Visit note: survey-equipment rental firm

The customer rents mapping aircraft to surveyors and quarry operators. He wants a flying-wing drone, launched by catapult and landed on its belly, that photographs the ground straight down along programmed lines. Crews change weekly and few of them are careful, so he expects stubble, gravel, dust and light rain. We would build 300 a year.

What he asks for:
- Take-off mass 2.5 kg, ready to fly.
- 50 minutes in the air on one pack, at a mean draw of 105 W, cruising at about 80 km/h.
- It travels assembled in a case of 1,100 x 850 mm inside.
- The body lasts 300 flights.
- Crews change the battery and reach the camera without tools. His workshop changes any electronic or drive unit with small hand tools, without cutting or gluing.
- Battery and camera stay in place at 6 g.
- Cost to build, without the camera: 4,000 euros at most.

What it must fit, since he owns these already:
- Battery packs: 14.8 V, 89 Wh, 106 x 70 x 40 mm, 0.53 kg.
- Cameras: body 111 x 59 x 39 mm, lens 59 mm across and 36 mm long, 0.35 kg together.
- Catapults: a 4 mm cross bar pushes the aircraft with up to 360 N. A rest for its tail end lies 106 mm behind the bar and 20 mm higher, measured in the aircraft's own axes.

His present fleet comes back with scratched lenses, snapped propellers and lost hatch screws, and each of those costs him a rental week. Processes and suppliers are ours to choose.

## Design

I measure stations back from the nose and heights from about the belly's lowest point.

At 80 km/h (22.2 m/s) the air gives 302 Pa. A wing of 0.32 m² then carries 2.5 kg at a lift coefficient of 24.5 / (302 × 0.32) = 0.25, which is easy flying. That area fits in a 1 m span if the centre chord is about 520 mm, and a deep centre is what the camera needs anyway. The hard cases are the catapult's 360 N, 6 g in a gust, and the landing.

**A wing round a camera and a battery**

The two heavy items go in a bay ahead of the spar, battery in front at station 82 and camera at 156, because the motor sits at the tail. The leading edge sweeps 43°. Swept spars that ran on to the centre line would reach it at station 49, through the battery. So a straight 10 × 8 mm carbon tube crosses at station 285, an 8 mm one at 420, and swept tubes of 8 and 6 mm join them outboard in printed nylon joiners.

At 6 g and an expected 2.86 kg each half wing lifts about 84 N, centred some 210 mm out. That is 17.6 N m, and over the main tube's 58 mm³ it makes 304 N/mm² with no help from foam or rear spar. A roll-wrapped tube should take that, and a proof load will show it.

The body could be a moulded carbon shell or bead foam. Carbon needs large tools and many hours of laying up, which 4,000 euros won't bear, and it cracks where foam springs back. I choose expanded polypropylene. The grade we can have moulded weighs 150 g/l, and the wing's outline holds about 11 litres, so a solid body would near 1.6 kg before its pockets. I therefore mould two shells that meet on the chord surface, with cells inside a 5 mm skin. Aft of the belly plate the skin grows to 12 mm for landings. Grooves in the seam let the cells breathe through drained ones.

The hatch is 1 mm formed polycarbonate. Screws get lost, so a tongue holds its front and six pairs of magnets hold the rest. Four of those pairs sit along the sides, because a sheet this thin would bow between nose and rear and open its seal. Straps hold battery and camera. At 6 g the battery pulls 31 N on its anchor plate, which has about 360 mm² of bond beside the strap's groove: 0.09 N/mm².

The lens looks through a 55 mm glass set about 8 mm up inside the belly, so that flat ground meets the 1 mm polycarbonate belly plate first. The plate is open 66 mm wide under the glass, where stubble or a stone can still strike it. A cover for landing, or a glass that is quickly changed, has to be worked out before release. The 15 mm lens's field must also be checked against the glass's rim.

**A propeller larger than its ground clearance**

A tractor propeller would hit the ground first and stand in front of the bay, so I push from the tail. A 12 × 8 inch propeller has a radius of 152 mm round a shaft at height 101, so its tips pass about 50 mm below the belly. A rigid one would break in any landing where it stopped upright. The blades fold aft when the controller brakes the motor, which also keeps the aircraft low in its case.

The motor turns 750 rpm per volt, 11,100 rpm free at 14.8 V. It gives 60 / (2π × 750) = 0.0127 N m per ampere, so the 0.45 N m it is rated for takes 35 A, and 48 A at full power makes 0.6 N m. The speed controller carries 60 A. A fresh pack may drive the current close to that, so it must be measured at full throttle on the bench. At an expected 9,100 rpm under load, the 203 mm pitch advances 30.8 m/s, enough margin over cruise.

A fresh pack gives 16.8 V and 12,600 rpm free. A 9 g blade with its mass 75 mm out then pulls 0.009 × 0.075 × 1,319² = 1,170 N. The 3 mm pivot bends across the fork to about 730 N/mm². Class 8.8 yields at 640, so I use class 12.9, which yields at about 1,080, with a plain shank. The yoke is 7075 aluminium, milled. A collet grips the shaft, a hexagon keys the yoke to it, and the spinner nut draws the stack together.

Motor, plate and nylon housing form one unit that slides onto a seat on the 8 mm cross tube. A peg and two flank screws hold it, and the motor's plug mates on the way. Air enters through about 230 mm² of scoop and leaves round the motor's base through about 500 mm². This space is open to rain.

**Steering**

Each elevon is 306 × 33 mm, hinged on a PET strip. In a 40 m/s dive, full pressure on its face makes 980 × 0.0101 × 0.0165 = 0.16 N m. The servo is rated at 0.25 N m on a 14.5 mm arm. Through a horn 17.5 mm high and 20° of hinge sweep it gives 0.28 N m at the elevon. The pushrod is a turnbuckle, so neutral is set without taking a link off.

**Catapult**

Two acetal slats hook the bar. They are screwed to 2 mm laminate rails that tie both cross spars together, so the push reaches the spars without passing through foam. With the mass centre about 50 mm above the bar, 360 N tips the nose up. The hooks and the rest hold that with 360 × 50 / 106 = 170 N.

**Making 300 a year**

Joiners, seat, housing, covers and electronics case are printed in PA12 powder. Injection tools for so many shapes would have too few aircraft to pay for them. Rails, fins, horns and elevon skins are laser-cut phenolic laminate, and curved skins are formed and trimmed polycarbonate. Spars, motor, servos, blades and connectors are bought.

**Leads, assembly and service**

The motor's supply runs as a twisted pair along the belly, to spare the compass. Leads to the electronics box have loops, so it lifts out before it is unplugged. The servo leads are drawn in after the shells close, each through a tube of 5 mm bore between rail and joiner. Its three cores side by side measure 3 × 1.3 = 3.9 mm.

The frame is bonded first and laid in the lower shell, and the upper shell closes over it. Then come belly plate, slats, edge strips, panels, servos and elevons, then controller and drive, then the boards and the bay. Blades go on last. Four 21 g steel plates in the nose should bring the balance to station 271. Each moves it 1.8 mm, and there is room for six.

**Against the brief**

- Mass 2.5 kg: missed. I estimate 2.86 kg, mainly from the foam's density. A lighter bead is the first thing to look for. The shells must lose 0.36 kg by it, with the nose plates counted anew, and landings on it need a test.
- 50 minutes at 105 W: missed. That alone uses 87.5 of 89 Wh. If power rises with mass to 120 W, the pack is empty after 44 minutes. The autopilot must land the aircraft while the pack can still steer it, so it breaks off and lands with 15% left, or 13 Wh. The other 76 Wh last 38 minutes at 120 W. Whether 13 Wh is enough has to be flown. Even 2.5 kg and 105 W would give only 43 minutes, so I ask the customer whether he accepts shorter flights.
- 80 km/h: to be tested in flight, with the balance.
- Case: met, 1,000 mm over the fin screws and 741 mm with the blades folded aft.
- 300 flights: to be tested. The slats, plate and foam take the wear. The same landings must show that the folding blades survive; the hatch has no screws to lose.
- Battery and camera without tools: met, by magnets and straps. Both fit, in pockets of 107 × 71 and 112 × 60 mm with a 65 mm lens well.
- Workshop changes: met. Servos, boards, controller and the complete drive unscrew or unplug. The motor's plug is glued into its tray, so spare motors come with plug and tray. Sealant under antenna and data socket would have to be cut, so their nuts draw them down on rubber rings. A servo lead laid in the foam could never be changed. In its tube a new one is tied to the old, drawn through with its inner end bare and then crimped, and its socket clips into the joiner. The elevons are bonded on, but the brief doesn't ask it of them.
- 6 g: to be tested. I have no bond strength on this foam to set against the battery anchor's 0.09 N/mm², so both kinds of anchor and the straps' hook-and-loop closures need a pull test, and the spar a proof load.
- Catapult: bar and rest fit, with a 4.4 mm slot and a heel 106 mm behind the bar and about 20 mm higher. At 360 N a 2.86 kg aircraft gains 126 m/s², which sets 67 N of battery against its pocket's rear wall, about 0.02 N/mm². That wall is only some 6 mm thick ahead of the lens well, and 4 mm at the strap's groove, so its bending must be worked out first. Launches are to be tested.
- Dust and light rain: to be tested. The hatch has a seal and the bay drains, but the hatch's 3 mm hole for the beacon's aerial still needs a grommet. The motor is exposed, and so are the speed controller and the plugs between them: the controller must be a waterproof type, and the plugs need sealing.
- Cost: not costed, which must be done before release. Printed nylon, laser-cut laminate, formed sheet and a foam body serve it.

**Too heavy to stay up for 50 minutes**

The lighter bead is not yet in the model that follows. That holds up its release, and so do the protection of the lens glass, the costing and the customer's answer on flight time.

design.py (build123d, millimetres) builds the pieces and their assembly, and ends with product, the parts list, where each made piece names the folder of its shop programs. Its other words: bodies: what moves as one, the first standing still; joins: how the copies of a body hold; joints: a tree, each at 0 in the pose drawn; stops: copies that meet at the end of a range; loops: pins that close a linkage; cables: drawn only; order: each copy with the way it comes from, and how far; show: about six seconds of the product at work; yearly: how many are made in a year; spec: the ratings, loads, sizes and flows of such a product; drives: what moves each axis; tools: tool points with their payload; balances: it walks, flies, swims or balances. Part 1 of 4:

FILE: design.py
import math
from bisect import bisect
from functools import cache

from build123d import *

# x runs along the right wing and y toward the nose; a station is a distance behind the nose (y = -station).

# ---------------------------------------------------------------- skin
# Wing sections: x, station and height of the leading edge, the same of the chord's end, then the fullness of the
SECTIONS = [
    (0, 0, 55, 523, 78, 120, 176, 73, 164, 150, 159, 184, 132),
    (40, 6, 55, 523, 78, 108, 165, 72, 142, 138, 168, 161, 108),
    (75, 26, 55, 523, 78, 80, 136, 76, 98, 107, 168, 110, 76),
    (105, 67, 55, 524, 78, 72, 104, 74, 70, 73, 112, 62, 54),
    (135, 123, 56, 525, 78, 66, 84, 62, 54, 55, 55, 46, 34),
    (165, 163, 57, 527, 79, 58, 73, 52, 40, 47, 39, 39, 18),
    (200, 198, 58, 529, 80, 51, 65, 45, 28, 43, 31, 37, 4),
    (497, 479, 69, 625, 86, 24, 28, 25, 20, 22, 18, 4, -4),
]
CHORD_END = 1  # thickness there
PYLON_FROM, PYLON_TO, PYLON_RISE, PYLON_HALF, KEEL_DROP = 385, 520, 33, 42, 18
LOFT_STEP, CELL_STEP = 14, 7  # between the sections of the skin, and of the rooms inside it
GAP = 0.3  # round covers, and in bonded sockets
SKY, UNDER_SEAM = 150, 50  # clear above everything, and below the seam of the two shells

# ---------------------------------------------------------------- foam body and what lies on it
FOAM_TIP, WING_TIP = 446, 497
FOAM_TAIL = [(0, 521), (45, 521), (85, 505), (205, 505)]
FOAM_SKIN, BELLY_FOAM, BELLY_HALF, CELL_CORNER = 5, 12, 75, 6  # behind the belly plate the skin is thicker, for landings
CELLS = [[(128, 294), (200, 294), (200, 378), (186, 378), (186, 412), (128, 412)], [(264, 310), (432, 466), (432, 514), (264, 440)],
         [(26, 443), (38, 428), (170, 428), (170, 444), (64, 492), (26, 512)], [(224, 392), (258, 392), (258, 437), (224, 419)]]
CELLS_OF = {
    1: [[(53, 294), (122, 294), (122, 412), (53, 412)], [(105, 151), (130, 156), (226, 252), (226, 276), (126, 276), (116, 196)]],
    -1: [[(0, 198), (68, 198), (68, 276), (0, 276)], [(73, 100), (96, 110), (130, 156), (226, 252), (226, 276), (73, 276)], [(0, 428), (16, 428), (16, 512), (0, 512)]],
}
BELLY_CELL, LEAD_PASS = [(0, 294), (122, 294), (122, 412), (0, 412)], (14, 44)  # under the eBox; half width and floor of the way into it below the main spar
DRAIN_D, DRAINS = 4, (108, 208, 299, 433)  # stations: from the battery's pocket, and the low end of each middle cell
BREATHER_WIDTH, POWDER_AT = 4, 505  # the latter: station of the hole in the tip cap's root
# Grooves in the seam faces, kept free of glue, let the wing's cells and the tip caps breathe through the drained middle cells: x from and to, station, height of the groove's bed
BREATHERS = {1: [(426, FOAM_TIP + 1, POWDER_AT, 78)], -1: [(66, 75, 230, 61), (14, 28, 460, 67), (184, 266, 398, 67)]}
STRIP_X, STRIP_WIDTH, STRIP_T, STRIP_LEAN = (200, 490), 38, 0.4, 7
STRIP_END = [(-46, 4), (-22, -24), (12, -STRIP_WIDTH)]  # its inboard end, an arc: along the edge, and ahead of it
PANEL_OUTLINE, PANEL_T = [(29, 522), (29, 496), (56, 466), (204, 466), (204, 522)], 0.8
REFLEX_X, REFLEX_FROM, REFLEX_RISE = (112, 130), 478, 5  # outboard of this step the panel turns up toward its trailing edge
BELLY_OUTLINE, BELLY_T = [(0, 26), (30, 30), (56, 62), (66, 140), (62, 220), (38, 266), (0, 270)], 1
CAP_WALL, CAP_BOSS = 1, 6.5
FIN_T, FIN_SCREWS = 1.2, [(490, 71), (497, 71), (548, 81), (570, 83)]
FIN_UPPER = [(478, 69), (488, 77), (516, 90), (550, 102), (624, 124)]
FIN_REAR = [(625, 98), (632, 79), (661, 36)]
FIN_LOWER = [(607, 38), (550, 49), (490, 62)]

# ---------------------------------------------------------------- frame, bonded into channels of the foam
MAIN_D, MAIN_HALF, MAIN_AT = 10, 250, (285, 65)  # station and height
CROSS_D, CROSS_HALF, CROSS_AT = 8, 200, (420, 74)
FRONT_D, FRONT_LENGTH, FRONT_KNEE, FRONT_AIM = 8, 290, (253, 285, 65), (472, 489, 73)
REAR_D, REAR_LENGTH, REAR_KNEE, REAR_AIM = 6, 280, (203, 420, 74), (462, 553, 82)
TUBE_WALL, SOCKET_WALL, SOCKET_DEPTH, KNEE_CLEAR = 1, 1.8, 26, 9
LEAD_HOLE, LEAD_AT, SERVO_CORE, SERVO_GROMMET = 8, (406, 76), 1.3, (8.2, 1.5)  # the servo lead's way out to the joiner
LEAD_DUCT_D, DUCT_WALL, DUCT_X = 6, 0.5, (46.5, 191.5)  # the tube it is drawn through, between rail and joiner
RAIL_X, RAIL_T, RAIL_SLOT, RAIL_TOP = 45, 2, 4, [(274, 76), (396, 85), (431, 85), (431, 65)]
RAIL_WINDOWS = [(291, 41, 18), (322, 55, 34), (359, 61, 29), (388, 66, 19)]  # station, height, diameter
SLAT_STATIONS, SLAT_DEPTH, SLAT_T, SLAT_SCREWS, SLAT_SCREW_DROP = (262, 412), 13.5, 4, (282, 296, 346, 400), 6.5  # depths below the belly
LUG_EDGE, LUG_DRAFT, RAIL_SUNK = 4.2, 2, 6  # the rail comes out of the foam only as a lug at each screw
DOCK_AT, DOCK_BAR, HOOK_JAW = (306, 13.6), 4, 8  # the catapult's cross bar: station and height, diameter; the length of the jaw under it
DECK_HALF, DECK_STATIONS, DECK_T, POST_D, RIB_T = 36, (199, 256), 1.5, 7, 2.5
JOINER_RIBS, JOINER_BOX = [(224, 386), (247, 349)], (192, 218, 384, 416, 70, 82)  # ribs: x and last station

# ---------------------------------------------------------------- hatch and bay
HATCH_SIDE, HATCH_CORNER = [(0, 21), (26, 23), (47, 32), (61, 49), (73, 76), (94, 133), (108, 195), (116, 253)], [(112, 266), (100, 271)]
HATCH_NOTCH = [(46, 271), (35, 256)]
HATCH_T, HATCH_GAP, LEDGE_DROP = 1, 2, 3
EDGING_LEGS, EDGING_WEB, EDGING_RISE, EDGING_T = (4, 2), 1.3, 1.2, 0.8  # the bead round the hatch: its upper and lower leg
BULB_WIDTH, BULB_HEIGHT, BULB_WALL, BULB_INSET, BULB_REAR, BULB_CORNER = 3, 2.7, 0.4, 4, 252.5, 10  # the seal under it, drawn free
FINGER_X, FINGER_WIDTH, FINGER_STATIONS, FINGER_DEPTH = 72, 22, (258, 290), 11  # a scoop under its rear edge, outside the seal
BAY_OUTLINE, BAY_FLOOR = [(30, 31), (55, 51), (65, 78), (85, 135), (97, 195), (99, 228), (80, 246)], 71
KEEPER_D, KEEPER_HALF, KEEPER_AT = 3, 30, (17, 63.5)
TONGUE_WIDTH, TONGUE_T, TONGUE_PLAY, TONGUE_TIP, TONGUE_KNEE, TONGUE_PAD = 20, 3.5, 0.05, 13, 24, (34, 54)  # stations
TONGUE_ROOF, HATCH_SWING, NOSE_SLOPE = [(10, 63), (17, 67), (32, 76)], 25, 35  # its pocket; lifted so far, the hatch comes away up the nose
MAGNET_D, MAGNET_T, MAGNET_AT = 10, 3, (99, 262)
MAGNET_DROPS = (0.1, MAGNET_T + 0.2)  # from the hatch's underside to the magnet on it, and to the one in the foam
SIDE_MAGNET_D, SIDE_MAGNET_BOSS, SIDE_MAGNETS = 8, 20, [(78, 120), (94, 180)]  # inside the seal; they keep the hatch from bowing and drawing its tongue back
BEACON, BEACON_AT, AERIAL_D, AERIAL_HEIGHT = (16, 26, 9), 235, 1.2, 14
BATTERY, BATTERY_AT = (106, 70, 40), (0, 82, 30)
GRIP_X, GRIP_STATIONS, GRIP_FLOOR = 68.5, (84, 108), 43  # finger room at both ends of the battery
# The aircraft is trimmed to balance at station 271, 19 mm (5 % of the mean chord) ahead of the wing's neutral point; each plate moves it 1.8 mm.
TRIM, TRIM_AT, TRIM_FITTED = (56, 24, 2), (0, 26, 43), 4  # plates in the nose, which has room for six
CAMERA, CAMERA_AT, CAMERA_SHIFT = (111, 59, 39), (0, 156, 54), -10  # lens axis and the body's front face
LENS_D, LENS_LENGTH, WELL_D, POCKET_PLAY = 59, 36, 65, 0.5
FILTER_D, FILTER_T, FILTER_Z, WINDOW_D, BELLY_WINDOW = 55, 2, 8, 50, 66
HOLDER_D, HOLDER_SHOULDER, HOLDER_WALL, HOLDER_DRAIN = 74, 7, 1.5, 2
SHUTTER_AT, SHUTTER_PLUG, SHUTTER_NOSE = (5, CAMERA_AT[1] + CAMERA[1] / 2, 88), (10.6, 6, 14), (6.9, 1.85, 5.4)  # Multi terminal, 15 pins
STRAP_WIDTH, STRAP_T, ANCHOR = 16, 1.2, (30, 30, 2)
CAMERA_STRAP_WIDTH, CAMERA_STRAP_X, CAMERA_ANCHOR = 10, 40, (30, 52)  # one on each side of the lens
BOARD_T, BOARD_CORNER, BOARD_HOLE = 1.6, 3, 2.7
POWER_BOARD, POWER_AT, POWER_HOLES, ESC_PLUG_X, POWER_PLUG = (72, 38), (0, 218, 74), (32, 15), -4.5, (-21.5, -9)
XT60_PITCH, XT60_HOLE, XT60_BODY = 7.2, 2.7, (16, 8.4)
XT60_PINS = [(POWER_BOARD[0] / 2 - 16.4, k * XT60_PITCH / 2) for k in (1, -1)]  # minus, plus
ESC_PINS = [(ESC_PLUG_X - k * XT60_PITCH / 2, 7.65 - POWER_BOARD[1] / 2) for k in (1, -1)]
XT60_SECTION = [(-7, 1), (5, 1), (7, 3), (7, 5.4), (5, 7.4), (-7, 7.4)]  # two cut corners key the plug

# ---------------------------------------------------------------- eBox
LID_OUTLINE, LID_CORNER, LID_T, LID_PROUD = [(35, 261), (41, 272), (41, 403), (27, 441)], 9, 1.2, 0.8
CASE_HALF, CASE_STATIONS, CASE_FLOOR, CASE_RIM, CASE_WALL, CASE_CORNER = 37, (274, 400), 78, 92, 1.5, 5
SEAL_WIDTH, SEAL_T, SEAL_SUNK, SKIRT_Z = 3, 3, 0.2, 94  # sponge in a gap of 2, drawn free; sunk: the share of the squeeze on its bonded face
LIP_STATIONS = (250, 262.5)  # the lid carries the hatch's ledge across the bay's rear
FOOT_HALF, FOOT_FROM, FOOT_T, FOOT_SCREW, FOOT_NOTCH = 30, 241, 2.2, (24, 247), (15, 270)
TOE_X, TOE_WIDTH, TOE_T, TOE_REACH = 13, 3, 2.4, 4
PLUG_ROOM = [(33, 396), (33, 413), (22, 437)]
PILOT_BOARD, PILOT_AT, PILOT_HOLES, LID_SCREW_SEAT = (66, 116), (0, 337, 82), (28, 52), 1.7
MAST_STATIONS, MAST_T, MAST_TOP = (282, 312), 7, 130
PITOT_D, PITOT_WALL, PITOT_LENGTH, PITOT_AT, NIPPLE_AT, NIPPLE_D = 3, 0.5, 18, (273, 125), (294, 94), 3.8
DUCT_D, STATIC_D, STATIC_AT, CUP_HALF, CUP_STATIONS = 2, 1.5, (299, 118), 14, (281.5, 304)  # the static ports, and the cup over both pressure sensors
SENSOR, SENSOR_PORT, SENSOR_PORTS, SLEEVE = (7, 10.8, 3.5), (3.1, 6), [(0.7, -3.1), (-0.9, 3.1)], (5, 2.8, 11)  # XGZP6897D: pitot port first
ANTENNA_D, ANTENNA_HEIGHT, ANTENNA_AT, ANTENNA_THREAD = 14, 22, (323, 109), 6
PORT_CAP_D, PORT_CAP_HEIGHT, PORT_AT, PORT_THREAD, PAD_T = 18, 9.5, (386, 103), 12, 3
ANTENNA_RING, PORT_RING, RING_T = 10, 14, 1  # rubber rings sunk in the lid under both flanges; thickness as squeezed
PIPE_D, PIPE_LENGTH, PIPE_AT = 3, 20, (15, 351, 86)
RADIO_AT, COAX_AT, LOG_PLUG = (-16.5, 15), (-1.2, 28.9), (0, -33)  # on that board
AIRSPEED_AT = (-SENSOR_PORTS[0][0], PILOT_AT[1] - NIPPLE_AT[0] - SENSOR_PORTS[0][1])
XA_PITCH, XA_DEPTH, XA_UPRIGHT, XA_HEIGHT, XA_GRIP = 2.5, 12.6, 7.7, 7, 7  # JST XA: length of a lead's socket and of a board's, thickness, what a plug stands out
EBOX_SOCKETS = {"Bay": (7, (28.5, 20), 90), "Wing": (6, (11, -51), 0), "Throttle": (2, (-11, -51), 0)}  # under the board: ways, place, turn

# ---------------------------------------------------------------- elevons
HINGE_ROOT, HINGE_TIP, HINGE_DROOP, HINGE_GAP = (205, 478, 81.8), (497, 583, 86.7), 2.5, 1
TAPE_T, TAPE_HALF = 0.125, 10
ELEVON_X, ELEVON_CHORD, ELEVON_T, ELEVON_EDGE, ELEVON_BEVEL, ELEVON_SKIN = (207, 495), 33, 6.5, 1.4, 5, 0.4
HORN_X, HORN_T, HORN_HEIGHT, HORN_EYE, HORN_FOOT, HORN_TAB = 247, 1.5, 17.5, 4, (3, 34), (13, 25)
COVER_OUTLINE, COVER_T, COVER_SLIT = [(208, 304), (257, 337), (257, 386), (208, 386)], 1.2, (3.2, 24)
TUB_FLOOR, TUB_WALL, HOOKS, HOOK = 68, 1.5, [(-1, 322), (-1, 372), (1, 358)], (6, 1.2, 12, 0.7)  # width, thickness, length, barb
HOOK_HEAD = 3  # from its tip to the barb's root
SERVO, SERVO_AT, SERVO_SHIFT, SERVO_LUG = (30, 30, 10), (241, 355, 78.5), 7, (-17, 18, 2)
SERVO_WAYS, SERVO_SOCKET = 3, (235, 379, 74.5)  # its mouth, on a pedestal
CLIP_T, CLIP_WIDTH, CLIP_BITE, CLIP_PLAY, CLIP_STOP = 1.2, 6, 0.5, 0.1, 0.6  # the last: height of the stops at the socket's ends, below the plug
TUB_DRAIN_D, TUB_DRAINS = 3, [(214, 316), (251, 381)]
ARM_LENGTH, ARM_FACE, ARM_T, ARM_HUB, SERVO_SHAFT, SERVO_THROW = 14.5, 6.5, 2, 9, 6, 28
BALL_D, BALL_REACH, LINK_EYE, LINK_T, LINK_SHANK, LINK_LENGTH = 5, (3.5, 2.5), 8, 3, 5, 18
ROD_LENGTH, ROD_THREAD, ROD_THREAD_LENGTH, ROD_END_D, ROD_MID_D, ROD_MID_LENGTH, ROD_HOLE = 118, 2.5, 13, 3.2, 4.5, 40, 1.5
ROD_PITCH, ROD_RELIEF, LINK_THREAD, JAM_NUT = 0.45, (1.9, 1.2), 11, (5, 1.25)  # the relief marks the left-hand end
ROD_PROFILE = [(ROD_THREAD - 0.6, 0), (ROD_THREAD, 0.3), (ROD_THREAD, ROD_THREAD_LENGTH), (ROD_END_D, ROD_THREAD_LENGTH + 0.4), (ROD_MID_D, (ROD_LENGTH - ROD_MID_LENGTH) / 2)]  # diameter, distance from the end

# ---------------------------------------------------------------- drive
SHAFT_Z = 101
COWL = [(458, 22, 70, 113), (490, 26.5, 63, 120.5), (521, 27, 61, 124.5), (585, 27, 74, 128)]  # station, half width, bottom, top
SCOOP, SCOOP_HEIGHT, SCOOP_BLEND = [(458, 26, 122), (512, 14, 122.5)], 17, 5  # station, width, top
COWL_WALL, HOOD_Z, HOOD_CORNER, COWL_FLAT = 1.6, 107.5, 12, 23.2
FLANK_SCREW, FLANK_SEAT, COLLAR_END, COLLAR_TOP = (529, 101), 25.7, 537, 105
TROUGH_HALF, TROUGH_WALL, TROUGH_FLOOR, TUNNEL, TUNNEL_TOP = 19.5, 1.5, 72.5, (437, 464), 96
BULKHEAD_T, PEG_D, PEG_Z, PEG_WEB = 4, 5, 101.5, (2, 8, 22)  # the web's thickness, and its length below and above
GROMMET_T, GROMMET_SQUEEZE, GROMMET_BEAD, GROMMET_HOLES = 3, 0.15, 0.7, [(4.5, 4.2), (-4.5, 4.2), (-10.5, 2.8)]  # x, diameter
ESC, ESC_AT, ESC_PAD_T, CLAMP, CLAMP_HOLES = (24, 52, 12), (0, 495, TROUGH_FLOOR + 1.3), 2, (35, 8, 2), 15.3
PHASE_PLUG, PHASE_AT, PHASE_PITCH = (22, 8.4), (546, 76.7), 6.3  # MR60: its section, and the station and height at which the halves meet
PHASE_FROM, PHASE_TO, PHASE_NOSE = PHASE_AT[0] - 15, PHASE_AT[0] + 12, 7.3
PHASE_GRIP, CRADLE_LIP = (534, 537, 1), 2  # the grooves in the socket's ends: stations and depth; how far the cradle reaches above its middle
TRAY_HALF, TRAY_TOP, TRAY_TONGUE, SHELF_T, OUTLET = 12.5, PHASE_AT[1] + PHASE_PLUG[1] / 2, (1.2, 1.5), 1.3, (13, 78.7)  # outlet: width and height of the motor's leads
PLATE_D, PLATE_FROM, PLATE_LENGTH, PLATE_WEB, PLATE_POCKET, PLATE_BORE, PLATE_CIRCLE = 49, 584, 10, 3, 37, 11, 42.6
VENT_D, VENT_CIRCLE = 8, 26
VENT_SLOTS, VENT_SLOT_R, VENT_SLOT_WIDTH, VENT_SLOT_ARC = (0, 90, 180), 20, 6, 42  # round the motor's base
NUT_WALL, NUT_SLOT = 3, (4.2, 2.5)  # the plate's nuts lie in slots of the housing
MOTOR_D, MOTOR_BASE, MOTOR_LENGTH, MOTOR_CIRCLE, SHAFT_D, SHAFT_OUT = 35, 11, 46, 25, 5, 16
STATOR_D, STATOR_SLOTS, MOTOR_POLES, BEARING, BEARING_SPAN = 27.5, 12, 14, (5, 11, 5), 39  # bearings 685
YOKE, YOKE_FROM, PIVOT_R, PIVOT_AFT, PIVOT_D, ROOT_WIDTH, ROOT_R, ROOT_PLAY = (54, 13, 9), 605, 21, 5.2, 3, 8, 3.5, 0.2
FORK_WIDTH, FORK_R, FORK_FLOOR, FORK_CORNER, YOKE_CORNER = ROOT_WIDTH + 0.2, PIVOT_R - ROOT_R - ROOT_PLAY, PIVOT_AFT - ROOT_R - ROOT_PLAY, 1.6, 2
COLLET_CONE, COLLET_SHANK, COLLET_THREAD, COLLET_NECK, COLLET_SLIT = (10, 8, 9), (8, 8), (6, 10), (4.6, 2), (0.8, 13)
COLLET_BORE, COLLET_HEX, COLLET_PLAY = SHAFT_D - 0.02, 7, 0.06  # the bore as drawn in on the shaft; the hexagon that keys the yoke, and its play
YOKE_LEAD_IN = (COLLET_HEX - 0.2, 0.9)  # from the drilled hole outward
DRIVER_D, DRIVER_LENGTH = 16, 8
SPINNER_D, SPINNER_LENGTH, SPINNER_FLATS, SPINNER_THREAD, SPINNER_DRILL = 15, 16, (13, 4), 10, 12
SPINNER_NOSE = [(SPINNER_D, SPINNER_FLATS[1] + 1), (11.2, 11.5), (2, SPINNER_LENGTH)]  # an arc: diameter, distance from the base
PROP_PITCH = 203  # 12 x 8 inch
PIVOT_SCREW = (18, 12)  # its length, and that of its plain shank
BLADE = [(34, 10, 5.5), (45, 19, 4), (62, 25, 3), (82, 24.5, 2.4), (103, 21, 2), (123, 16, 1.5), (141, 9.5, 1.1), (152, 3.5, 0.8)]  # radius, chord, thickness
YOKE_TURN, BLADE_FOLD = 24, (72, 87)

CLEARANCE = {2: 2.4, 2.5: 2.9, 3: 3.4}  # screw holes
INSERT_LENGTH, INSERT_DEPTH, LEAD_IN = 4, 5.2, 0.3
PLATE_HOLES = [(PLATE_CIRCLE, 45, CLEARANCE[2]), (MOTOR_CIRCLE, 0, CLEARANCE[3]), (VENT_CIRCLE, 45, VENT_D)]  # circle, first angle, diameter


# ---------------------------------------------------------------- the skin's surfaces
@cache
def wing_row(x):
    """The section's sizes at x, on curves through the rows that never overshoot."""
    x, xs = abs(x), [r[0] for r in SECTIONS]
    rates = [[(v - u) / (b[0] - a[0]) for u, v in zip(a, b)] for a, b in zip(SECTIONS, SECTIONS[1:])]
    slopes = [[0] * len(rates[0]), *([2 * p * q / (p + q) if p * q > 0 else 0 for p, q in zip(a, b)] for a, b in zip(rates, rates[1:-1])), rates[-1], rates[-1]]
    k = min(bisect(xs, x), len(xs) - 1) - 1
    h = xs[k + 1] - xs[k]
    t = (x - xs[k]) / h
    return [(1 + 2 * t) * (1 - t) ** 2 * a + t * (1 - t) ** 2 * h * p + t * t * (3 - 2 * t) * b + t * t * (t - 1) * h * q
            for a, b, p, q in zip(SECTIONS[k], SECTIONS[k + 1], slopes[k], slopes[k + 1])][1:]


def leading(x):
    return wing_row(x)[0]


def skin_z(x, station, side=1):
    """Height of the upper (1) or lower (-1) skin, with the pylon and keel that fair the drive in."""
    front, nose_z, rear, tail_z, *fullness = wing_row(x)
    u = max((station - front) / (rear - front), 0)
    full = sum(a * math.comb(3, i) * u ** i * (1 - u) ** (3 - i) for i, a in enumerate(fullness[:4] if side > 0 else fullness[4:]))
    t = min(max((station - PYLON_FROM) / (PYLON_TO - PYLON_FROM), 0), 1)
    fairing = (PYLON_RISE if side > 0 else KEEL_DROP) * t * t * (3 - 2 * t) * math.exp(-abs(x / PYLON_HALF) ** 2.5)
    return nose_z + (tail_z - nose_z) * u + side * (math.sqrt(u) * (1 - u) * full + u * CHORD_END / 2 + fairing)


def skin_point(x, t, out=0.0):
    """A point of the section at x: t runs from -1 at the lower end round the nose (0) to 1 at the upper end; out: off the skin."""
    def on_skin(x, t):
        front, _, rear, *_ = wing_row(x)
        station = front + (rear - front) * (1 - math.cos(math.pi * t * 0.9)) / (1 - math.cos(math.pi * 0.9))
        return Vector(x, -station, skin_z(x, station, 1 if t > 0 else -1))
    if not out:
        return on_skin(x, t)
    normal = (on_skin(x, t + 1e-3) - on_skin(x, t - 1e-3)).cross(on_skin(x + 0.1, t) - on_skin(x - 0.1, t)).normalized()
    return on_skin(x, t) + Vector(0, normal.Y, normal.Z) * (out / (normal.Y ** 2 + normal.Z ** 2))


def skin_curve(x, out=0.0, reach=1.0, count=20):
    return Edge.make_spline([skin_point(x, reach * k / count, out) for k in range(-count, count + 1)], parameters=list(range(2 * count + 1)))


def closed(*curves):
    """One curve closed by a line, or two side by side closed by two."""
    a, b = curves[0], curves[-1]
    return Wire([a, Edge.make_line(a @ 1, a @ 0)] if a is b else [a, Edge.make_line(a @ 1, b @ 1), b, Edge.make_line(b @ 0, a @ 0)])


@cache
def wing_skin():
    count = FOAM_TIP // LOFT_STEP + 2
    return Solid.make_loft([closed(skin_curve(k * LOFT_STEP)) for k in range(-count, count + 1)])


def skin_off(x, station, out, side=1):
    """Height of a surface that runs `out` off the skin."""
    slopes = [(skin_z(x + a, station + b, side) - skin_z(x - a, station - b, side)) / 0.2 for a, b in ((0.1, 0), (0, 0.1))]
    return skin_z(x, station, side) + side * out * math.hypot(1, *slopes)


def skin_plane(x, station, out):
    """The plane that touches that surface."""
    point = lambda a, b: at(x + a, station + b, skin_off(x + a, station + b, out))
    along = point(1, 0) - point(-1, 0)
    return Plane(point(0, 0), along, along.cross(point(0, -1) - point(0, 1)))


@cache
def patch(x0, x1, front, rear, inner, outer=None, side=1, lift=None):
    """A layer between two surfaces off the skin, or with no outer one all beyond the inner. With no front it starts just behind the leading edge."""
    across, sections = max(round((x1 - x0) / (6 if lift else 9)), 4), []
    for x in (x0 + (x1 - x0) * k / across for k in range(across + 1)):
        start, crowd = (leading(x) + 7, 1.5) if front is None else (front, 1)
        stations = [start + (rear - start) * (k / 16) ** crowd for k in range(17)]
        curve = lambda height: Edge.make_spline([at(x, s, height(s) + (lift(x, s) if lift else 0)) for s in stations], parameters=list(range(17)))
        sections.append(closed(curve(lambda s: skin_off(x, s, inner, side)), curve(lambda s: side * SKY if outer is None else skin_off(x, s, outer, side))))
    return Solid.make_loft(sections)


def reflex(x, station):
    """How far the trailing panel stands above the skin."""
    t = min(max((x - REFLEX_X[0]) / (REFLEX_X[1] - REFLEX_X[0]), 0), 1)
    return REFLEX_RISE * t * t * (3 - 2 * t) * (max(station - REFLEX_FROM, 0) / (PANEL_OUTLINE[0][1] - REFLEX_FROM)) ** 2


# ---------------------------------------------------------------- places and plain solids
def at(x, station, z):
    return Vector(x, -station, z)


def plan(points):
    return [(x, -station) for x, station in points]


def profile(points):
    return [(-station, z) for station, z in points]


def both_sides(points):
    return [*points, *((-x, station) for x, station in reversed(points) if x)]


def sided(v, side):
    return Vector(side * v.X, v.Y, v.Z)


def toward(origin, way, side=1, x_dir=None):
    """The place of a piece whose z runs that way, on the right (1) or the left (-1)."""
    return Location(Plane(sided(Vector(origin), side), x_dir=None if x_dir is None else sided(Vector(x_dir), side), z_dir=sided(Vector(way), side)))


def lying(plane, side):
    """The place of a flat piece in that plane; on the left it is turned over."""
    return Location(Plane(sided(plane.origin, side), sided(plane.x_dir, side), sided(plane.z_dir, side) * side))


def on_left(plane):
    """The place of the mirrored twin of a piece that is built in that plane."""
    return Location(Plane(sided(plane.origin, -1), -sided(plane.x_dir, -1), sided(plane.z_dir, -1)))


def block(x0, x1, front, rear, z0, z1):
    return Solid.make_box(x1 - x0, rear - front, z1 - z0, Plane((x0, -rear, z0)))


def rod(start, way, d, length):
    return Solid.make_cylinder(d / 2, length, Plane(start, z_dir=way))


def prism(face, z0, z1):
    return Solid.extrude(face.moved(Pos(0, 0, z0)), (0, 0, z1 - z0))


def outline(points, corner=0.0, grow=0.0):
    """A face in plan through (x, station) points, with round corners."""
    with BuildSketch() as sketch:
        with BuildLine():
            Polyline(plan(points), close=True)
        make_face()
        if grow:
            offset(amount=grow, kind=Kind.INTERSECTION)
        if corner:
            fillet(sketch.vertices(), corner + grow)
    return sketch.face()


def lead_in(mouth, out, d, size=2 * LEAD_IN):
    return Solid.make_cone(d / 2 + size, d / 2, size, Plane(mouth, z_dir=-Vector(out)))


def insert_hole(mouth, out, thread):
    return rod(mouth, -Vector(out), thread + 1, INSERT_DEPTH).fuse(lead_in(mouth, out, thread + 1, LEAD_IN))


def and_mirrored(solids):
    return [*solids, *(solid.mirror(Plane.YZ) for solid in solids)]


def mirrored(shape, about=Plane.YZ):
    with BuildPart() as part:
        add(shape.mirror(about))
    return part.part


X, Y, Z = Vector(1, 0, 0), Vector(0, 1, 0), Vector(0, 0, 1)
SIDES = (1, -1)
ON_END = (Align.CENTER, Align.CENTER, Align.MIN)
HANGING = (Align.CENTER, Align.CENTER, Align.MAX)

FRONT_WAY, REAR_WAY = (at(*FRONT_AIM) - at(*FRONT_KNEE)).normalized(), (at(*REAR_AIM) - at(*REAR_KNEE)).normalized()
FRONT_START, REAR_START = at(*FRONT_KNEE) + FRONT_WAY * KNEE_CLEAR, at(*REAR_KNEE) + REAR_WAY * KNEE_CLEAR
JOINER_SOCKETS = [(at(*FRONT_KNEE), -X, MAIN_D, FRONT_KNEE[0] - MAIN_HALF), (at(*FRONT_KNEE), FRONT_WAY, FRONT_D, KNEE_CLEAR),
                  (at(*REAR_KNEE), -X, CROSS_D, REAR_KNEE[0] - CROSS_HALF), (at(*REAR_KNEE), REAR_WAY, REAR_D, KNEE_CLEAR)]
JOINER_SLEEVES = [(knee - way * 4, way, d + 2 * SOCKET_WALL, 4 + clear + SOCKET_DEPTH + 4 * (d == MAIN_D)) for knee, way, d, clear in JOINER_SOCKETS]

# The hinge's frame: x along the hinge, y forward, z = 0 on top of the hinge strip.
HINGE_WAY = (at(*HINGE_TIP) - at(*HINGE_ROOT)).normalized()
HINGE = Plane(at(*HINGE_ROOT), HINGE_WAY, HINGE_WAY.cross(Z.cross(HINGE_WAY)).rotate(Axis((0, 0, 0), HINGE_WAY), HINGE_DROOP))
HINGE_SWEEP = math.degrees(math.atan2(HINGE_TIP[1] - HINGE_ROOT[1], HINGE_TIP[0] - HINGE_ROOT[0]))
along_hinge = lambda x: (x - HINGE_ROOT[0]) / HINGE_WAY.X
ELEVON_ENDS = [along_hinge(x) for x in ELEVON_X]
AFT = Vector(math.sin(math.radians(HINGE_SWEEP)), -math.cos(math.radians(HINGE_SWEEP)), 0)  # the air's way in that frame
HORN_LOCAL = Plane((along_hinge(HORN_X), 0, 0), AFT, AFT.cross(Z))  # x aft, y up, z inboard
HORN = Plane(HINGE.location * HORN_LOCAL.location)
HORN_HOLE = HORN.from_local_coords((0, HORN_HEIGHT, 0))
HORN_BALL = HORN_HOLE - HORN.z_dir * (HORN_T / 2 + BALL_REACH[0])
ARM_BALL = at(*SERVO_AT) + Vector(ARM_FACE + BALL_REACH[0], 0, ARM_LENGTH)
ROD_WAY = (HORN_BALL - ARM_BALL).normalized()
ROD_ACROSS = ROD_WAY.cross(X.cross(ROD_WAY))
SERVO_SCREWS = [at(*SERVO_AT) + Vector(SERVO_LUG[0], SERVO_SHIFT + k * SERVO_LUG[1], -SERVO_LUG[2] / 2) for k in SIDES]

# The leading edge's frame: x along it, z forward.
nose_of = lambda x: at(x, leading(x), wing_row(x)[1])
EDGE_WAY = nose_of(STRIP_X[1]) - nose_of(STRIP_X[0])
EDGE = Plane(nose_of(STRIP_X[0]), EDGE_WAY, Z.cross(EDGE_WAY).rotate(Axis((0, 0, 0), EDGE_WAY), -STRIP_LEAN))

under_belly = lambda station, drop: (station, skin_z(RAIL_X, station, -1) - drop)
SLAT_BOLTS = [at(0, *under_belly(station, SLAT_SCREW_DROP)) for station in SLAT_SCREWS]

corners = lambda centre, pitch: [at(*centre) + Vector(i * pitch[0], j * pitch[1], 0) for i in SIDES for j in SIDES]
POWER_POSTS, PILOT_POSTS = corners(POWER_AT, POWER_HOLES), corners(PILOT_AT, PILOT_HOLES)
FOOT_POSTS = [at(side * FOOT_SCREW[0], FOOT_SCREW[1], CASE_FLOOR) for side in SIDES]
CLAMP_POSTS = [at(side * CLAMP_HOLES, ESC_AT[1], ESC_AT[2] + ESC[2]) for side in SIDES]
PEG_ROOT = at(0, TUNNEL[1] + BULKHEAD_T, PEG_Z)
STRAPS = [(at(*BATTERY_AT), BATTERY, STRAP_WIDTH), *((at(side * CAMERA_STRAP_X, *CAMERA_AT[1:]), CAMERA, CAMERA_STRAP_WIDTH) for side in SIDES)]
MAGNET_SEAT = skin_plane(*MAGNET_AT, -HATCH_T)
SIDE_MAGNET_SEATS = [skin_plane(*place, -HATCH_T) for place in SIDE_MAGNETS]
BEACON_SEAT = skin_plane(0, BEACON_AT, -HATCH_T - 0.15)
XT60_AT = at(POWER_BOARD[0] / 2, POWER_AT[1], POWER_AT[2] + BOARD_T)
ESC_PLUG_AT = at(ESC_PLUG_X, POWER_AT[1] + POWER_BOARD[1] / 2, XT60_AT.Z)
XA_AT = {name: toward(at(*PILOT_AT) + Vector(*place, -XA_UPRIGHT), Y.rotate(Axis.Z, turn), x_dir=X.rotate(Axis.Z, turn)) * Pos(0, 0, -XA_HEIGHT / 2)
         for name, (_, place, turn) in EBOX_SOCKETS.items()}  # mouths down
GROMMET_AT = at(0, TUNNEL[0] + TOE_REACH + GROMMET_T, (TROUGH_FLOOR + TUNNEL_TOP - TROUGH_WALL) / 2)

on_shaft = lambda station: at(0, station, SHAFT_Z)
round_shaft = lambda station, d, turn: [on_shaft(station) + (X * (d / 2)).rotate(Axis.Y, turn + 90 * k) for k in range(4)]
MOTOR_FACE = PLATE_FROM + PLATE_LENGTH - PLATE_WEB
PLATE_NUTS = [(seat, (on_shaft(-seat.Y) - seat).normalized()) for seat in round_shaft(PLATE_FROM - NUT_WALL, PLATE_CIRCLE, 45)]  # seat, and the way to the axis
COLLET_FROM = YOKE_FROM - COLLET_CONE[2] - 0.5  # the cone stops short of the yoke, so that the nut can draw it in
YOKE_WAY = X.rotate(Axis.Y, YOKE_TURN)
PIVOT_WAY = YOKE_WAY.cross(Y)
PIVOTS = [on_shaft(YOKE_FROM + PIVOT_AFT) + YOKE_WAY * (side * PIVOT_R) for side in SIDES]


# ---------------------------------------------------------------- outlines that two pieces share
@cache
def hatch_outline(grow=0.0):
    with BuildSketch() as sketch:
        with BuildLine():
            Spline(plan([*((-x, s) for x, s in reversed(HATCH_SIDE[1:])), *HATCH_SIDE]))
            for side in SIDES:
                ThreePointArc(plan([(side * x, s) for x, s in (HATCH_SIDE[-1], *HATCH_CORNER)]))
            FilletPolyline(plan(both_sides([HATCH_CORNER[-1], *HATCH_NOTCH])), radius=8)
        make_face()
        if grow:
            offset(amount=grow)
    return Face(Wire([Edge.make_spline([edge @ (k / 60) for k in range(61)]) if edge.geom_type == GeomType.OFFSET else edge for edge in sketch.edges()]))


@cache
def belly_outline():
    return Face(Wire([Edge.make_spline([Vector(p) for p in plan(both_sides(BELLY_OUTLINE))], periodic=True)]))


hatch_layer = lambda inner, outer=None: patch(-126, 126, None, 280, inner, outer)
belly_layer = lambda inner, outer=None: patch(-72, 72, None, 280, inner, outer, -1)
lid_layer = lambda inner, outer=None: patch(-45, 45, 246, 448, inner, outer)
cover_layer = lambda inner, outer=None: patch(202, 262, 298, 392, inner, outer)
panel_layer = lambda inner, outer=None: patch(22, 211, 460, 526, inner, outer, lift=reflex)
case_outline = lambda grow=0.0: outline(both_sides([(CASE_HALF, s) for s in CASE_STATIONS]), CASE_CORNER, grow)
cup_outline = lambda grow=0.0: outline(both_sides([(CUP_HALF, s) for s in CUP_STATIONS]), CASE_CORNER - 1, grow)


def hinge_cut():
    """All behind the hinge, and the flat land for the hinge strip."""
    with BuildPart() as part:
        with BuildSketch(Plane(HINGE.origin, HINGE.y_dir, HINGE.x_dir).offset(-30)):
            Polygon((-90, -30), (HINGE_GAP, -30), (HINGE_GAP, -TAPE_T), (TAPE_HALF + 1, -TAPE_T), (TAPE_HALF + 1, 30), (-90, 30), align=None)
        extrude(amount=400)
        split(bisect_by=Plane.YZ.offset(HINGE_ROOT[0]), keep=Keep.TOP)
    return part.part


def hood_side(grow=0.0):
    """Seen from the side, what the drive housing takes: a hood over the pylon, then the whole tube."""
    front, rear = COWL[0][0] - grow, COWL[2][0] + GAP - grow
    with BuildPart() as part:
        with BuildSketch(Plane.YZ) as side:
            Polygon(*profile([(front, SKY), (front, HOOD_Z), (rear, HOOD_Z), (rear, 0), (COWL[-1][0] + 9, 0), (COWL[-1][0] + 9, SKY)]), align=None)
            fillet(side.vertices().sort_by_distance((-rear, HOOD_Z, 0))[0], HOOD_CORNER)
        extrude(amount=COWL[2][1] + GAP, both=True)
    return part.part


def cowl(wall=0.0):
    """The drive housing's body, or the room that lies `wall` inside it."""
    rings = [Wire([Edge.make_ellipse((z1 - z0) / 2 - wall + 0.001, half - wall, Plane(at(0, s, (z0 + z1) / 2), -Z, -Y))]) for s, half, z0, z1 in COWL]
    return Solid.make_loft(rings[:3]).fuse(Solid.make_loft(rings[2:]))


def phase_plug(front, rear, grow=0.0):
    """The section of the motor's connector between two stations."""
    with BuildPart() as part:
        with BuildSketch(Plane(at(0, front, PHASE_AT[1]), X, -Y)):
            SlotOverall(*(size + 2 * grow for size in PHASE_PLUG))
        extrude(amount=rear - front)
    return part.part


def phase_grips(play=0.0):
    """The grooves in both ends of the controller's socket."""
    front, rear, depth = PHASE_GRIP
    return and_mirrored([block(PHASE_PLUG[0] / 2 - depth + play, PHASE_PLUG[0], front + play, rear - play, 0, SKY)])


def drive_drain():
    return rod(at(0, COWL[2][0] + 5, 0), Z, TUB_DRAIN_D, TROUGH_FLOOR + 1)


def tray_section(grow=0.0):
    """The room of the lead tray in the housing's underside, with a tongue along each side."""
    half, front, rear, top = TRAY_HALF + grow, PHASE_AT[0] - grow, PLATE_FROM + 9 * bool(grow), TRAY_TOP + grow
    return block(-half, half, front, rear, 0, top).fuse(block(-half - TRAY_TONGUE[0], half + TRAY_TONGUE[0], front, rear, TRAY_TOP - TRAY_TONGUE[1] - grow, top))


def vent_slots():
    with BuildSketch() as sketch:
        for angle in VENT_SLOTS:
            SlotArc(Edge.make_circle(VENT_SLOT_R, Plane.XY, angle - VENT_SLOT_ARC / 2, angle + VENT_SLOT_ARC / 2), VENT_SLOT_WIDTH)
    return sketch.sketch


def scoop(wall=0.0):
    with BuildPart() as part:
        for station, width, top in SCOOP:
            with BuildSketch(Plane(at(0, station, top - SCOOP_HEIGHT / 2), X, -Y)):
                RectangleRounded(width - 2 * wall, SCOOP_HEIGHT - 2 * wall, 5 - wall)
        loft(ruled=True)
    return part.part


# ---------------------------------------------------------------- frame
def tube(d, wall, length):
    with BuildPart() as part:
        with BuildSketch():
            Circle(d / 2)
            if wall:
                Circle(d / 2 - wall, mode=Mode.SUBTRACT)
        extrude(amount=length)
    return part.part


def make_main_spar():
    return tube(MAIN_D, TUBE_WALL, 2 * MAIN_HALF)


def make_cross_spar():
    return tube(CROSS_D, TUBE_WALL, 2 * CROSS_HALF)


def make_front_spar():
    return tube(FRONT_D, TUBE_WALL, FRONT_LENGTH)


def make_rear_spar():
    return tube(REAR_D, TUBE_WALL, REAR_LENGTH)


def rail_outline(lugs):
    """From the top round to the lower edge, which runs inside the belly's foam."""
    keel = [under_belly(SLAT_SCREWS[-1] + LUG_EDGE + LUG_DRAFT, -RAIL_SUNK)]
    for rear, front in ((SLAT_SCREWS[3],) * 2, (SLAT_SCREWS[2],) * 2, SLAT_SCREWS[1::-1]):
        if lugs:
            keel += [under_belly(station, SLAT_SCREW_DROP + LUG_EDGE) for station in (rear + LUG_EDGE, front - LUG_EDGE)]
        if front != SLAT_SCREWS[0]:
            ahead = SLAT_SCREWS[SLAT_SCREWS.index(front) - 1]
            keel += [under_belly(station, -RAIL_SUNK) for station in (front - LUG_EDGE - LUG_DRAFT, ahead + LUG_EDGE + LUG_DRAFT)]
    return profile([*RAIL_TOP, *keel, under_belly(RAIL_TOP[0][0], -RAIL_SUNK)])


@cache
def make_centre_rail():
    """Ties both cross spars together; its lugs come out of the belly and carry the launch slat, whose sole lies below them."""
    with BuildPart() as part:
        with BuildSketch() as sketch:
            with BuildLine():
                Polyline(rail_outline(True), close=True)
            make_face()
            fillet(sketch.vertices(), 3)
            for station, z, d in RAIL_WINDOWS:
                with Locations((-station, z)):
                    Circle(d / 2, mode=Mode.SUBTRACT)
            for (station, z), d in ((MAIN_AT, MAIN_D), (CROSS_AT, CROSS_D), (LEAD_AT, LEAD_HOLE)):
                with Locations((-station, z)):
                    Circle((d + GAP) / 2, mode=Mode.SUBTRACT)
            with Locations(*((p.Y, p.Z) for p in SLAT_BOLTS)):
                Circle(CLEARANCE[3] / 2, mode=Mode.SUBTRACT)
        extrude(amount=RAIL_T / 2, both=True)
    return part.part


def make_launch_slat():
    """The catapult's cross bar pushes in the hook and holds it down, while the heel bears on the dock"""
    (nose, heel), (station, z), r = SLAT_STATIONS, DOCK_AT, DOCK_BAR / 2 + 0.2
    with BuildPart() as part:
        with BuildSketch() as sketch:
            with BuildLine():
                top = Spline(profile([under_belly(nose + (heel - nose) * k / 4, GAP) for k in range(5)]))
                sole = Polyline(top @ 1, *profile([under_belly(heel, SLAT_DEPTH), under_belly(SLAT_SCREWS[2], SLAT_DEPTH), under_belly(station, SLAT_DEPTH),
                                                   under_belly(SLAT_SCREWS[0] - 5, SLAT_DEPTH), under_belly(nose, 3)]), top @ 0)
            make_face()
            fillet([sketch.vertices().sort_by_distance(corner)[0] for corner in sole.vertices().sort_by(Axis.X)[2:-2]], 10)
            fillet(sketch.vertices().group_by(Axis.X)[0].sort_by(Axis.Y)[0], 4)
            with Locations((-station - 2 * SLAT_DEPTH, z)):
                SlotCenterToCenter(4 * SLAT_DEPTH, 2 * r, mode=Mode.SUBTRACT)
            with Locations((-station - HOOK_JAW, z)):
                Rectangle(2 * SLAT_DEPTH, SLAT_DEPTH, align=Align.MAX, mode=Mode.SUBTRACT)
            with Locations(*((p.Y, p.Z) for p in SLAT_BOLTS)):
                Circle(CLEARANCE[3] / 2, mode=Mode.SUBTRACT)
        extrude(amount=SLAT_T / 2, both=True)
    return part.part


@cache
def make_front_joiner():
    """Sits on the main spar between the rails, and carries the power board and the eBox's foot."""
    half, floor = RAIL_X - RAIL_T / 2, BAY_FLOOR - DECK_T
    with BuildPart() as part:
        add(rod(at(-half, *MAIN_AT), X, MAIN_D + 2 * SOCKET_WALL, 2 * half))
        add(block(-DECK_HALF, DECK_HALF, *DECK_STATIONS, floor, BAY_FLOOR))
        for post in FOOT_POSTS:
            add(block(post.X - RIB_T / 2, post.X + RIB_T / 2, DECK_STATIONS[0] + 4, MAIN_AT[0], MAIN_AT[1] - 2, floor + 1))
        for post in (*FOOT_POSTS, *POWER_POSTS):
            add(rod(post, -Z, POST_D, post.Z - floor + 1.5))
        add(rod(at(-half, *MAIN_AT), X, MAIN_D + GAP, 2 * half), mode=Mode.SUBTRACT)
        add([lead_in(at(side * half, *MAIN_AT), X * side, MAIN_D + GAP) for side in SIDES], mode=Mode.SUBTRACT)
        add([insert_hole(post, Z, 2.5) for post in (*FOOT_POSTS, *POWER_POSTS)], mode=Mode.SUBTRACT)
    return part.part


def hook_places():
    """Where the servo cover's hooks meet the tub's inner and outer walls: the point on the wall, and the way out."""
    walls = {-1: COVER_OUTLINE[0][0] + TUB_WALL, 1: COVER_OUTLINE[1][0] - TUB_WALL}
    return [(at(walls[way], station, skin_off(walls[way], station, -COVER_T)), X * way) for way, station in HOOKS]


def joiner_ribs(floor=MAIN_AT[1] - 1):
    return [block(x - RIB_T / 2, x + RIB_T / 2, MAIN_AT[0], end, floor, MAIN_AT[1] + 6) for x, end in JOINER_RIBS]


def socket_clip():
    """A lip on the tub's wall and a spring arm hold the servo socket down between two stops; a screwdriver bends the arm back."""
    (x, station, z), half = SERVO_SOCKET, xa_width(SERVO_WAYS) / 2
    arm, front, rear, top = station - half - CLIP_PLAY, station - half + CLIP_BITE, station + half - CLIP_BITE, z + XA_HEIGHT + CLIP_PLAY
    sides = [[(arm, TUB_FLOOR), (arm - CLIP_T, TUB_FLOOR), (arm - CLIP_T, top + 1.6), (arm - 0.4, top + 1.6), (front, top + 0.4), (front, top), (arm, top)],
             [(station + half + 1, top), (rear, top), (rear, top + 0.4), (station + half + 1, top + 1.6)]]
    return [*(side_view(points, x - XA_DEPTH / 2, CLIP_WIDTH) for points in sides),
            *(block(start, start + CLIP_T, station - 3, station + 3, TUB_FLOOR, z + CLIP_STOP) for start in (x - XA_DEPTH - CLIP_PLAY - CLIP_T, x + CLIP_PLAY))]


def tub_drains():
    return [rod(at(*place, TUB_FLOOR + TUB_WALL + 5), -Z, TUB_DRAIN_D, 40) for place in TUB_DRAINS]


@cache
def wing_joiner():
    """Joins the four spars of one side, and holds the servo in its tub, which drains through the wing."""
    x0, x1, front, rear, z0, z1 = JOINER_BOX
    with BuildPart() as part:
        add(prism(outline(COVER_OUTLINE, 3), TUB_FLOOR, HOOD_Z))
        add(block(*JOINER_BOX))
        for sleeve in JOINER_SLEEVES:
            add(rod(*sleeve))
        add(joiner_ribs())
        add(cover_layer(-COVER_T), mode=Mode.SUBTRACT)
        add(prism(outline(COVER_OUTLINE, 3, -TUB_WALL), TUB_FLOOR + TUB_WALL, SKY), mode=Mode.SUBTRACT)
        for seat in SERVO_SCREWS:
            add(rod(seat, -Z, 5.6, seat.Z - TUB_FLOOR))
            add(insert_hole(seat, Z, 2), mode=Mode.SUBTRACT)
        x, station, z = SERVO_SOCKET
        add(block(x - XA_DEPTH + 2, x - 2, station - 3, station + 3, TUB_FLOOR, z))
        add(socket_clip())
        add(tub_drains(), mode=Mode.SUBTRACT)
        for knee, way, d, clear in JOINER_SOCKETS:
            add(rod(knee + way * clear, way, d + GAP, SOCKET_DEPTH + 5), mode=Mode.SUBTRACT)
            add(lead_in(knee + way * (clear + SOCKET_DEPTH + 4 * (d == MAIN_D)), way, d + GAP), mode=Mode.SUBTRACT)
        add(rod(at(x0, *LEAD_AT), X, LEAD_HOLE, 2 * TUB_WALL), mode=Mode.SUBTRACT)
        add(block(x0 + TUB_WALL, x1 - TUB_WALL, front + TUB_WALL + 2, LEAD_AT[0] + LEAD_HOLE / 2 + 0.5, z0 + TUB_WALL, z1 - TUB_WALL), mode=Mode.SUBTRACT)
        add(block(COVER_OUTLINE[0][0] + TUB_WALL + 1, x1 - TUB_WALL, front - 2, front + 6, z0 + 2, z1 - 2), mode=Mode.SUBTRACT)
        for point, way in hook_places():
            with Locations(toward(point - Z * (HOOK[2] - HOOK_HEAD), Z, x_dir=way)):
                Box(2 * HOOK[3], HOOK[0] + 1, HOOK_HEAD + 0.5, align=HANGING, mode=Mode.SUBTRACT)
    return part.part


def make_lead_duct():
    return tube(LEAD_DUCT_D, DUCT_WALL, DUCT_X[1] - DUCT_X[0])


def make_servo_grommet():
    """Keeps what comes in at the servo arm's slit out of the wing."""
    with BuildPart() as part:
        with BuildSketch():
            Circle(SERVO_GROMMET[0] / 2)
            SlotCenterToCenter(2 * SERVO_CORE, SERVO_CORE + 0.1, mode=Mode.SUBTRACT)
        extrude(amount=SERVO_GROMMET[1] / 2, both=True)
    return part.part


def make_right_joiner():
    return wing_joiner()


def make_left_joiner():
    return mirrored(wing_joiner())

@cache
def make_drive_seat():
    """On the cross spar between the rails: a tunnel for the leads, a trough for the controller, a cradle for its socket, and the collar that the housing slides onto."""
    half, inner, bottom = RAIL_X - RAIL_T / 2, TROUGH_HALF - TROUGH_WALL, TROUGH_FLOOR - 2
    mouth, flat = COWL[2][0], COWL_FLAT - 0.1
    with BuildPart() as part:
        add(rod(at(-half, *CROSS_AT), X, CROSS_D + 2 * SOCKET_WALL, 2 * half))
        with BuildSketch(Plane.YZ):
            Polygon(*profile([(CROSS_AT[0], bottom), (mouth + 2, bottom), (mouth + 2, HOOD_Z - GAP), (TUNNEL[1], HOOD_Z - GAP),
                              (TUNNEL[1], TUNNEL_TOP), (TUNNEL[0], TUNNEL_TOP), (CROSS_AT[0], CROSS_AT[1] + 5)]), align=None)
        extrude(amount=TROUGH_HALF, both=True)
        add(block(-flat, flat, mouth, COLLAR_END, 0, PHASE_AT[1]), mode=Mode.SUBTRACT)
        add(cowl(COWL_WALL + GAP) & block(-flat, flat, mouth, COLLAR_END, 0, COLLAR_TOP))
        add(block(-inner, inner, CROSS_AT[0] + 6, COLLAR_END, TROUGH_FLOOR, TUNNEL_TOP - TROUGH_WALL), mode=Mode.SUBTRACT)
        add(block(-inner, inner, TUNNEL[1] + BULKHEAD_T, COLLAR_END, TROUGH_FLOOR, SKY), mode=Mode.SUBTRACT)
        for way in SIDES:  # the grommets snap in between two beads on each wall
            add(and_mirrored([rod(Vector(inner, GROMMET_AT.Y + way * (GROMMET_T / 2 + GROMMET_BEAD), TROUGH_FLOOR), Z, 2 * GROMMET_BEAD, TUNNEL_TOP - TROUGH_WALL - TROUGH_FLOOR)]))
        add([rod(PEG_ROOT, Y, PEG_D + 0.4, BULKHEAD_T), lead_in(PEG_ROOT, -Y, PEG_D + 0.4)], mode=Mode.SUBTRACT)
        add(phase_plug(PHASE_FROM, PHASE_AT[0] - 3, TROUGH_WALL) & block(-inner, inner, mouth, PHASE_TO, 0, PHASE_AT[1] + CRADLE_LIP))
        add(phase_plug(PHASE_FROM, PHASE_AT[0], 0.1).cut(*phase_grips(0.1)), mode=Mode.SUBTRACT)
        add(drive_drain(), mode=Mode.SUBTRACT)
        add(block(-inner, inner, CROSS_AT[0], TUNNEL[0], CROSS_AT[1] + CROSS_D / 2 + SOCKET_WALL + GAP, SKY), mode=Mode.SUBTRACT)
        for side, post in zip(SIDES, CLAMP_POSTS):
            end = ESC_AT[1] + side * (ESC[1] / 2 + GAP + TROUGH_WALL / 2)  # a stop at each corner of the controller
            add(and_mirrored([block(ESC[0] / 2 - 3, inner, end - TROUGH_WALL / 2, end + TROUGH_WALL / 2, TROUGH_FLOOR, TROUGH_FLOOR + 4)]))
            add(rod(post, -Z, 6, post.Z - bottom))
            add([insert_hole(post, Z, 2), insert_hole(at(side * flat, *FLANK_SCREW), X * side, 2.5)], mode=Mode.SUBTRACT)
        add(rod(at(-half, *CROSS_AT), X, CROSS_D + GAP, 2 * half), mode=Mode.SUBTRACT)
        add([lead_in(at(side * half, *CROSS_AT), X * side, CROSS_D + GAP) for side in SIDES], mode=Mode.SUBTRACT)
    return part.part


# ---------------------------------------------------------------- foam body
def pocket(centre, size):
    x, y = (v / 2 + POCKET_PLAY for v in size[:2])
    return prism(outline([(centre.X + i * x, j * y - centre.Y) for i, j in ((1, 1), (1, -1), (-1, -1), (-1, 1))], 3), centre.Z, SKY)


@cache
def above_seam():
    """All above the surface through the chords, on which the two shells meet."""
    def section(x):
        front, nose_z, rear, tail_z, *_ = wing_row(x)
        chord = lambda s: at(x, s, nose_z + (tail_z - nose_z) * (s - front) / (rear - front))
        return Wire.make_polygon([chord(-60), chord(660), at(x, 660, SKY + 20), at(x, -60, SKY + 20)])
    count = WING_TIP // LOFT_STEP
    return Solid.make_loft([section(k * LOFT_STEP) for k in range(-count, count + 1)])


@cache
def foam_blank():
    """The wing as far as it is foam."""
    with BuildPart() as part:
        add(wing_skin())
        add(prism(outline(both_sides([(FOAM_TIP, -10), (FOAM_TIP, 600), (HINGE_ROOT[0], 600), *FOAM_TAIL[:0:-1]])), -10, SKY), mode=Mode.INTERSECT)
        add(and_mirrored([hinge_cut()]), mode=Mode.SUBTRACT)
    return part.part


def rail_slot(lugs, width):
    with BuildPart() as part:
        with BuildSketch(Plane.YZ.offset(RAIL_X)):
            with BuildLine():
                Polyline(rail_outline(lugs), close=True)
            make_face()
            offset(amount=width / 2 - RAIL_T / 2, kind=Kind.INTERSECTION)
        extrude(amount=width / 2, both=True)
    return part.part.solid()


def groove(start, way, d, length, side):
    """A tube's bed in the upper (1) or lower (-1) shell: half round, with straight flanks as far as the seam."""
    with BuildPart() as part:
        with BuildSketch(Plane(start, Z.cross(way), way)):
            with Locations((0, -side * MAIN_D / 2)):
                SlotCenterToCenter(MAIN_D, d, rotation=90)
        extrude(amount=length)
    return part.part.solid()


def frame_channels(side):
    """Grooves in a shell's seam face, for the frame and the servo leads."""
    outer = [(FRONT_START, FRONT_WAY, FRONT_D, FRONT_LENGTH), (REAR_START, REAR_WAY, REAR_D, REAR_LENGTH), *JOINER_SLEEVES]
    across = [(MAIN_AT, MAIN_D, MAIN_HALF), (CROSS_AT, CROSS_D, CROSS_HALF), (MAIN_AT, MAIN_D + 2 * SOCKET_WALL, RAIL_X), (CROSS_AT, CROSS_D + 2 * SOCKET_WALL, RAIL_X)]
    right = [*(groove(*tube, side) for tube in outer), prism(outline(COVER_OUTLINE, 3), UNDER_SEAM if side > 0 else TUB_FLOOR, HOOD_Z), block(*JOINER_BOX),
             *(joiner_ribs(UNDER_SEAM) if side > 0 else joiner_ribs()), rail_slot(False, RAIL_SLOT),
             groove(at(0, *LEAD_AT), X, LEAD_DUCT_D, JOINER_BOX[0] + 1, side) if side > 0 else
             block(0, JOINER_BOX[0] + 1, LEAD_AT[0] - 3, LEAD_AT[0] + 3, LEAD_AT[1] - 9, LEAD_AT[1] + 4)]
    return [*and_mirrored(right), *(groove(at(-half, *place), X, d, 2 * half, side) for place, d, half in across),
            block(-TROUGH_HALF, TROUGH_HALF, CROSS_AT[0], COWL[2][0] + 2, TROUGH_FLOOR - 2, TUNNEL_TOP),
            block(-FOOT_SCREW[0] - POST_D, FOOT_SCREW[0] + POST_D, DECK_STATIONS[1] - 9, MAIN_AT[0], MAIN_AT[1] - 3, CASE_FLOOR + 1)]


def breathers(side):
    half = BREATHER_WIDTH / 2
    return and_mirrored([block(x0, x1, station - half, station + half, *((UNDER_SEAM, bed) if side > 0 else (bed, SKY))) for x0, x1, station, bed in BREATHERS[side]])


def bay_pockets():
    """Battery, camera, lens and straps: through the upper shell and into the lower."""
    hollows = [pocket(at(*BATTERY_AT), BATTERY), pocket(at(*CAMERA_AT) + X * CAMERA_SHIFT, CAMERA), rod(at(*CAMERA_AT[:2], -9), Z, WELL_D, SKY),
               prism(outline(both_sides([(GRIP_X, s) for s in GRIP_STATIONS]), 6), GRIP_FLOOR, SKY)]
    for (centre, size, width), anchor in zip(STRAPS, (ANCHOR, CAMERA_ANCHOR, CAMERA_ANCHOR)):
        x, reach = width / 2 + 1, size[1] / 2 + STRAP_T + 1
        hollows += [block(centre.X - x, centre.X + x, -centre.Y - reach, reach - centre.Y, centre.Z - ANCHOR[2] - STRAP_T, SKY), pocket(centre - Z * ANCHOR[2], anchor)]
    return hollows


def bay_outline():
    """The hatch's ledge widens into a boss round each side magnet."""
    with BuildSketch() as sketch:
        add(plain := outline(both_sides(BAY_OUTLINE), 6))
        with Locations(plan(both_sides(SIDE_MAGNETS))):
            Circle(SIDE_MAGNET_BOSS / 2, mode=Mode.SUBTRACT)
        fillet(sketch.vertices(Select.LAST).filter_by(lambda corner: plain.outer_wire().distance_to(corner) < GAP), 3)
    return sketch.face()


def side_magnet_pocket(seat):
    """Its lead-in takes the hatch's magnet, which swings in at a slant."""
    d = SIDE_MAGNET_D + GAP
    return rod(seat.origin, -seat.z_dir, d, MAGNET_DROPS[1] + MAGNET_T).fuse(lead_in(seat.origin, seat.z_dir, d, MAGNET_T))


def side_view(points, x, width):
    """A side view, drawn out to that width about x."""
    return Solid.extrude(Face(Wire.make_polygon([at(x - width / 2, *point) for point in points])), X * width)


def finger_scoop():
    front, rear = FINGER_STATIONS
    skin = lambda station, depth: (station, skin_z(FINGER_X, station) - depth)
    with BuildPart() as part:
        with BuildSketch(Plane.YZ.offset(FINGER_X)):
            with BuildLine():
                floor = TangentArc(profile([skin(front + 6, FINGER_DEPTH), skin(rear, -1)]), tangent=(-1, 0))
                Polyline(floor @ 1, *profile([(rear, SKY), (front, SKY), (front, (floor @ 0).Y)]), floor @ 0)
            make_face()
        extrude(amount=FINGER_WIDTH / 2, both=True)
        fillet(part.edges().filter_by(Axis.Z).group_by(Axis.Y)[-1], 5)
    return part.part.solid()
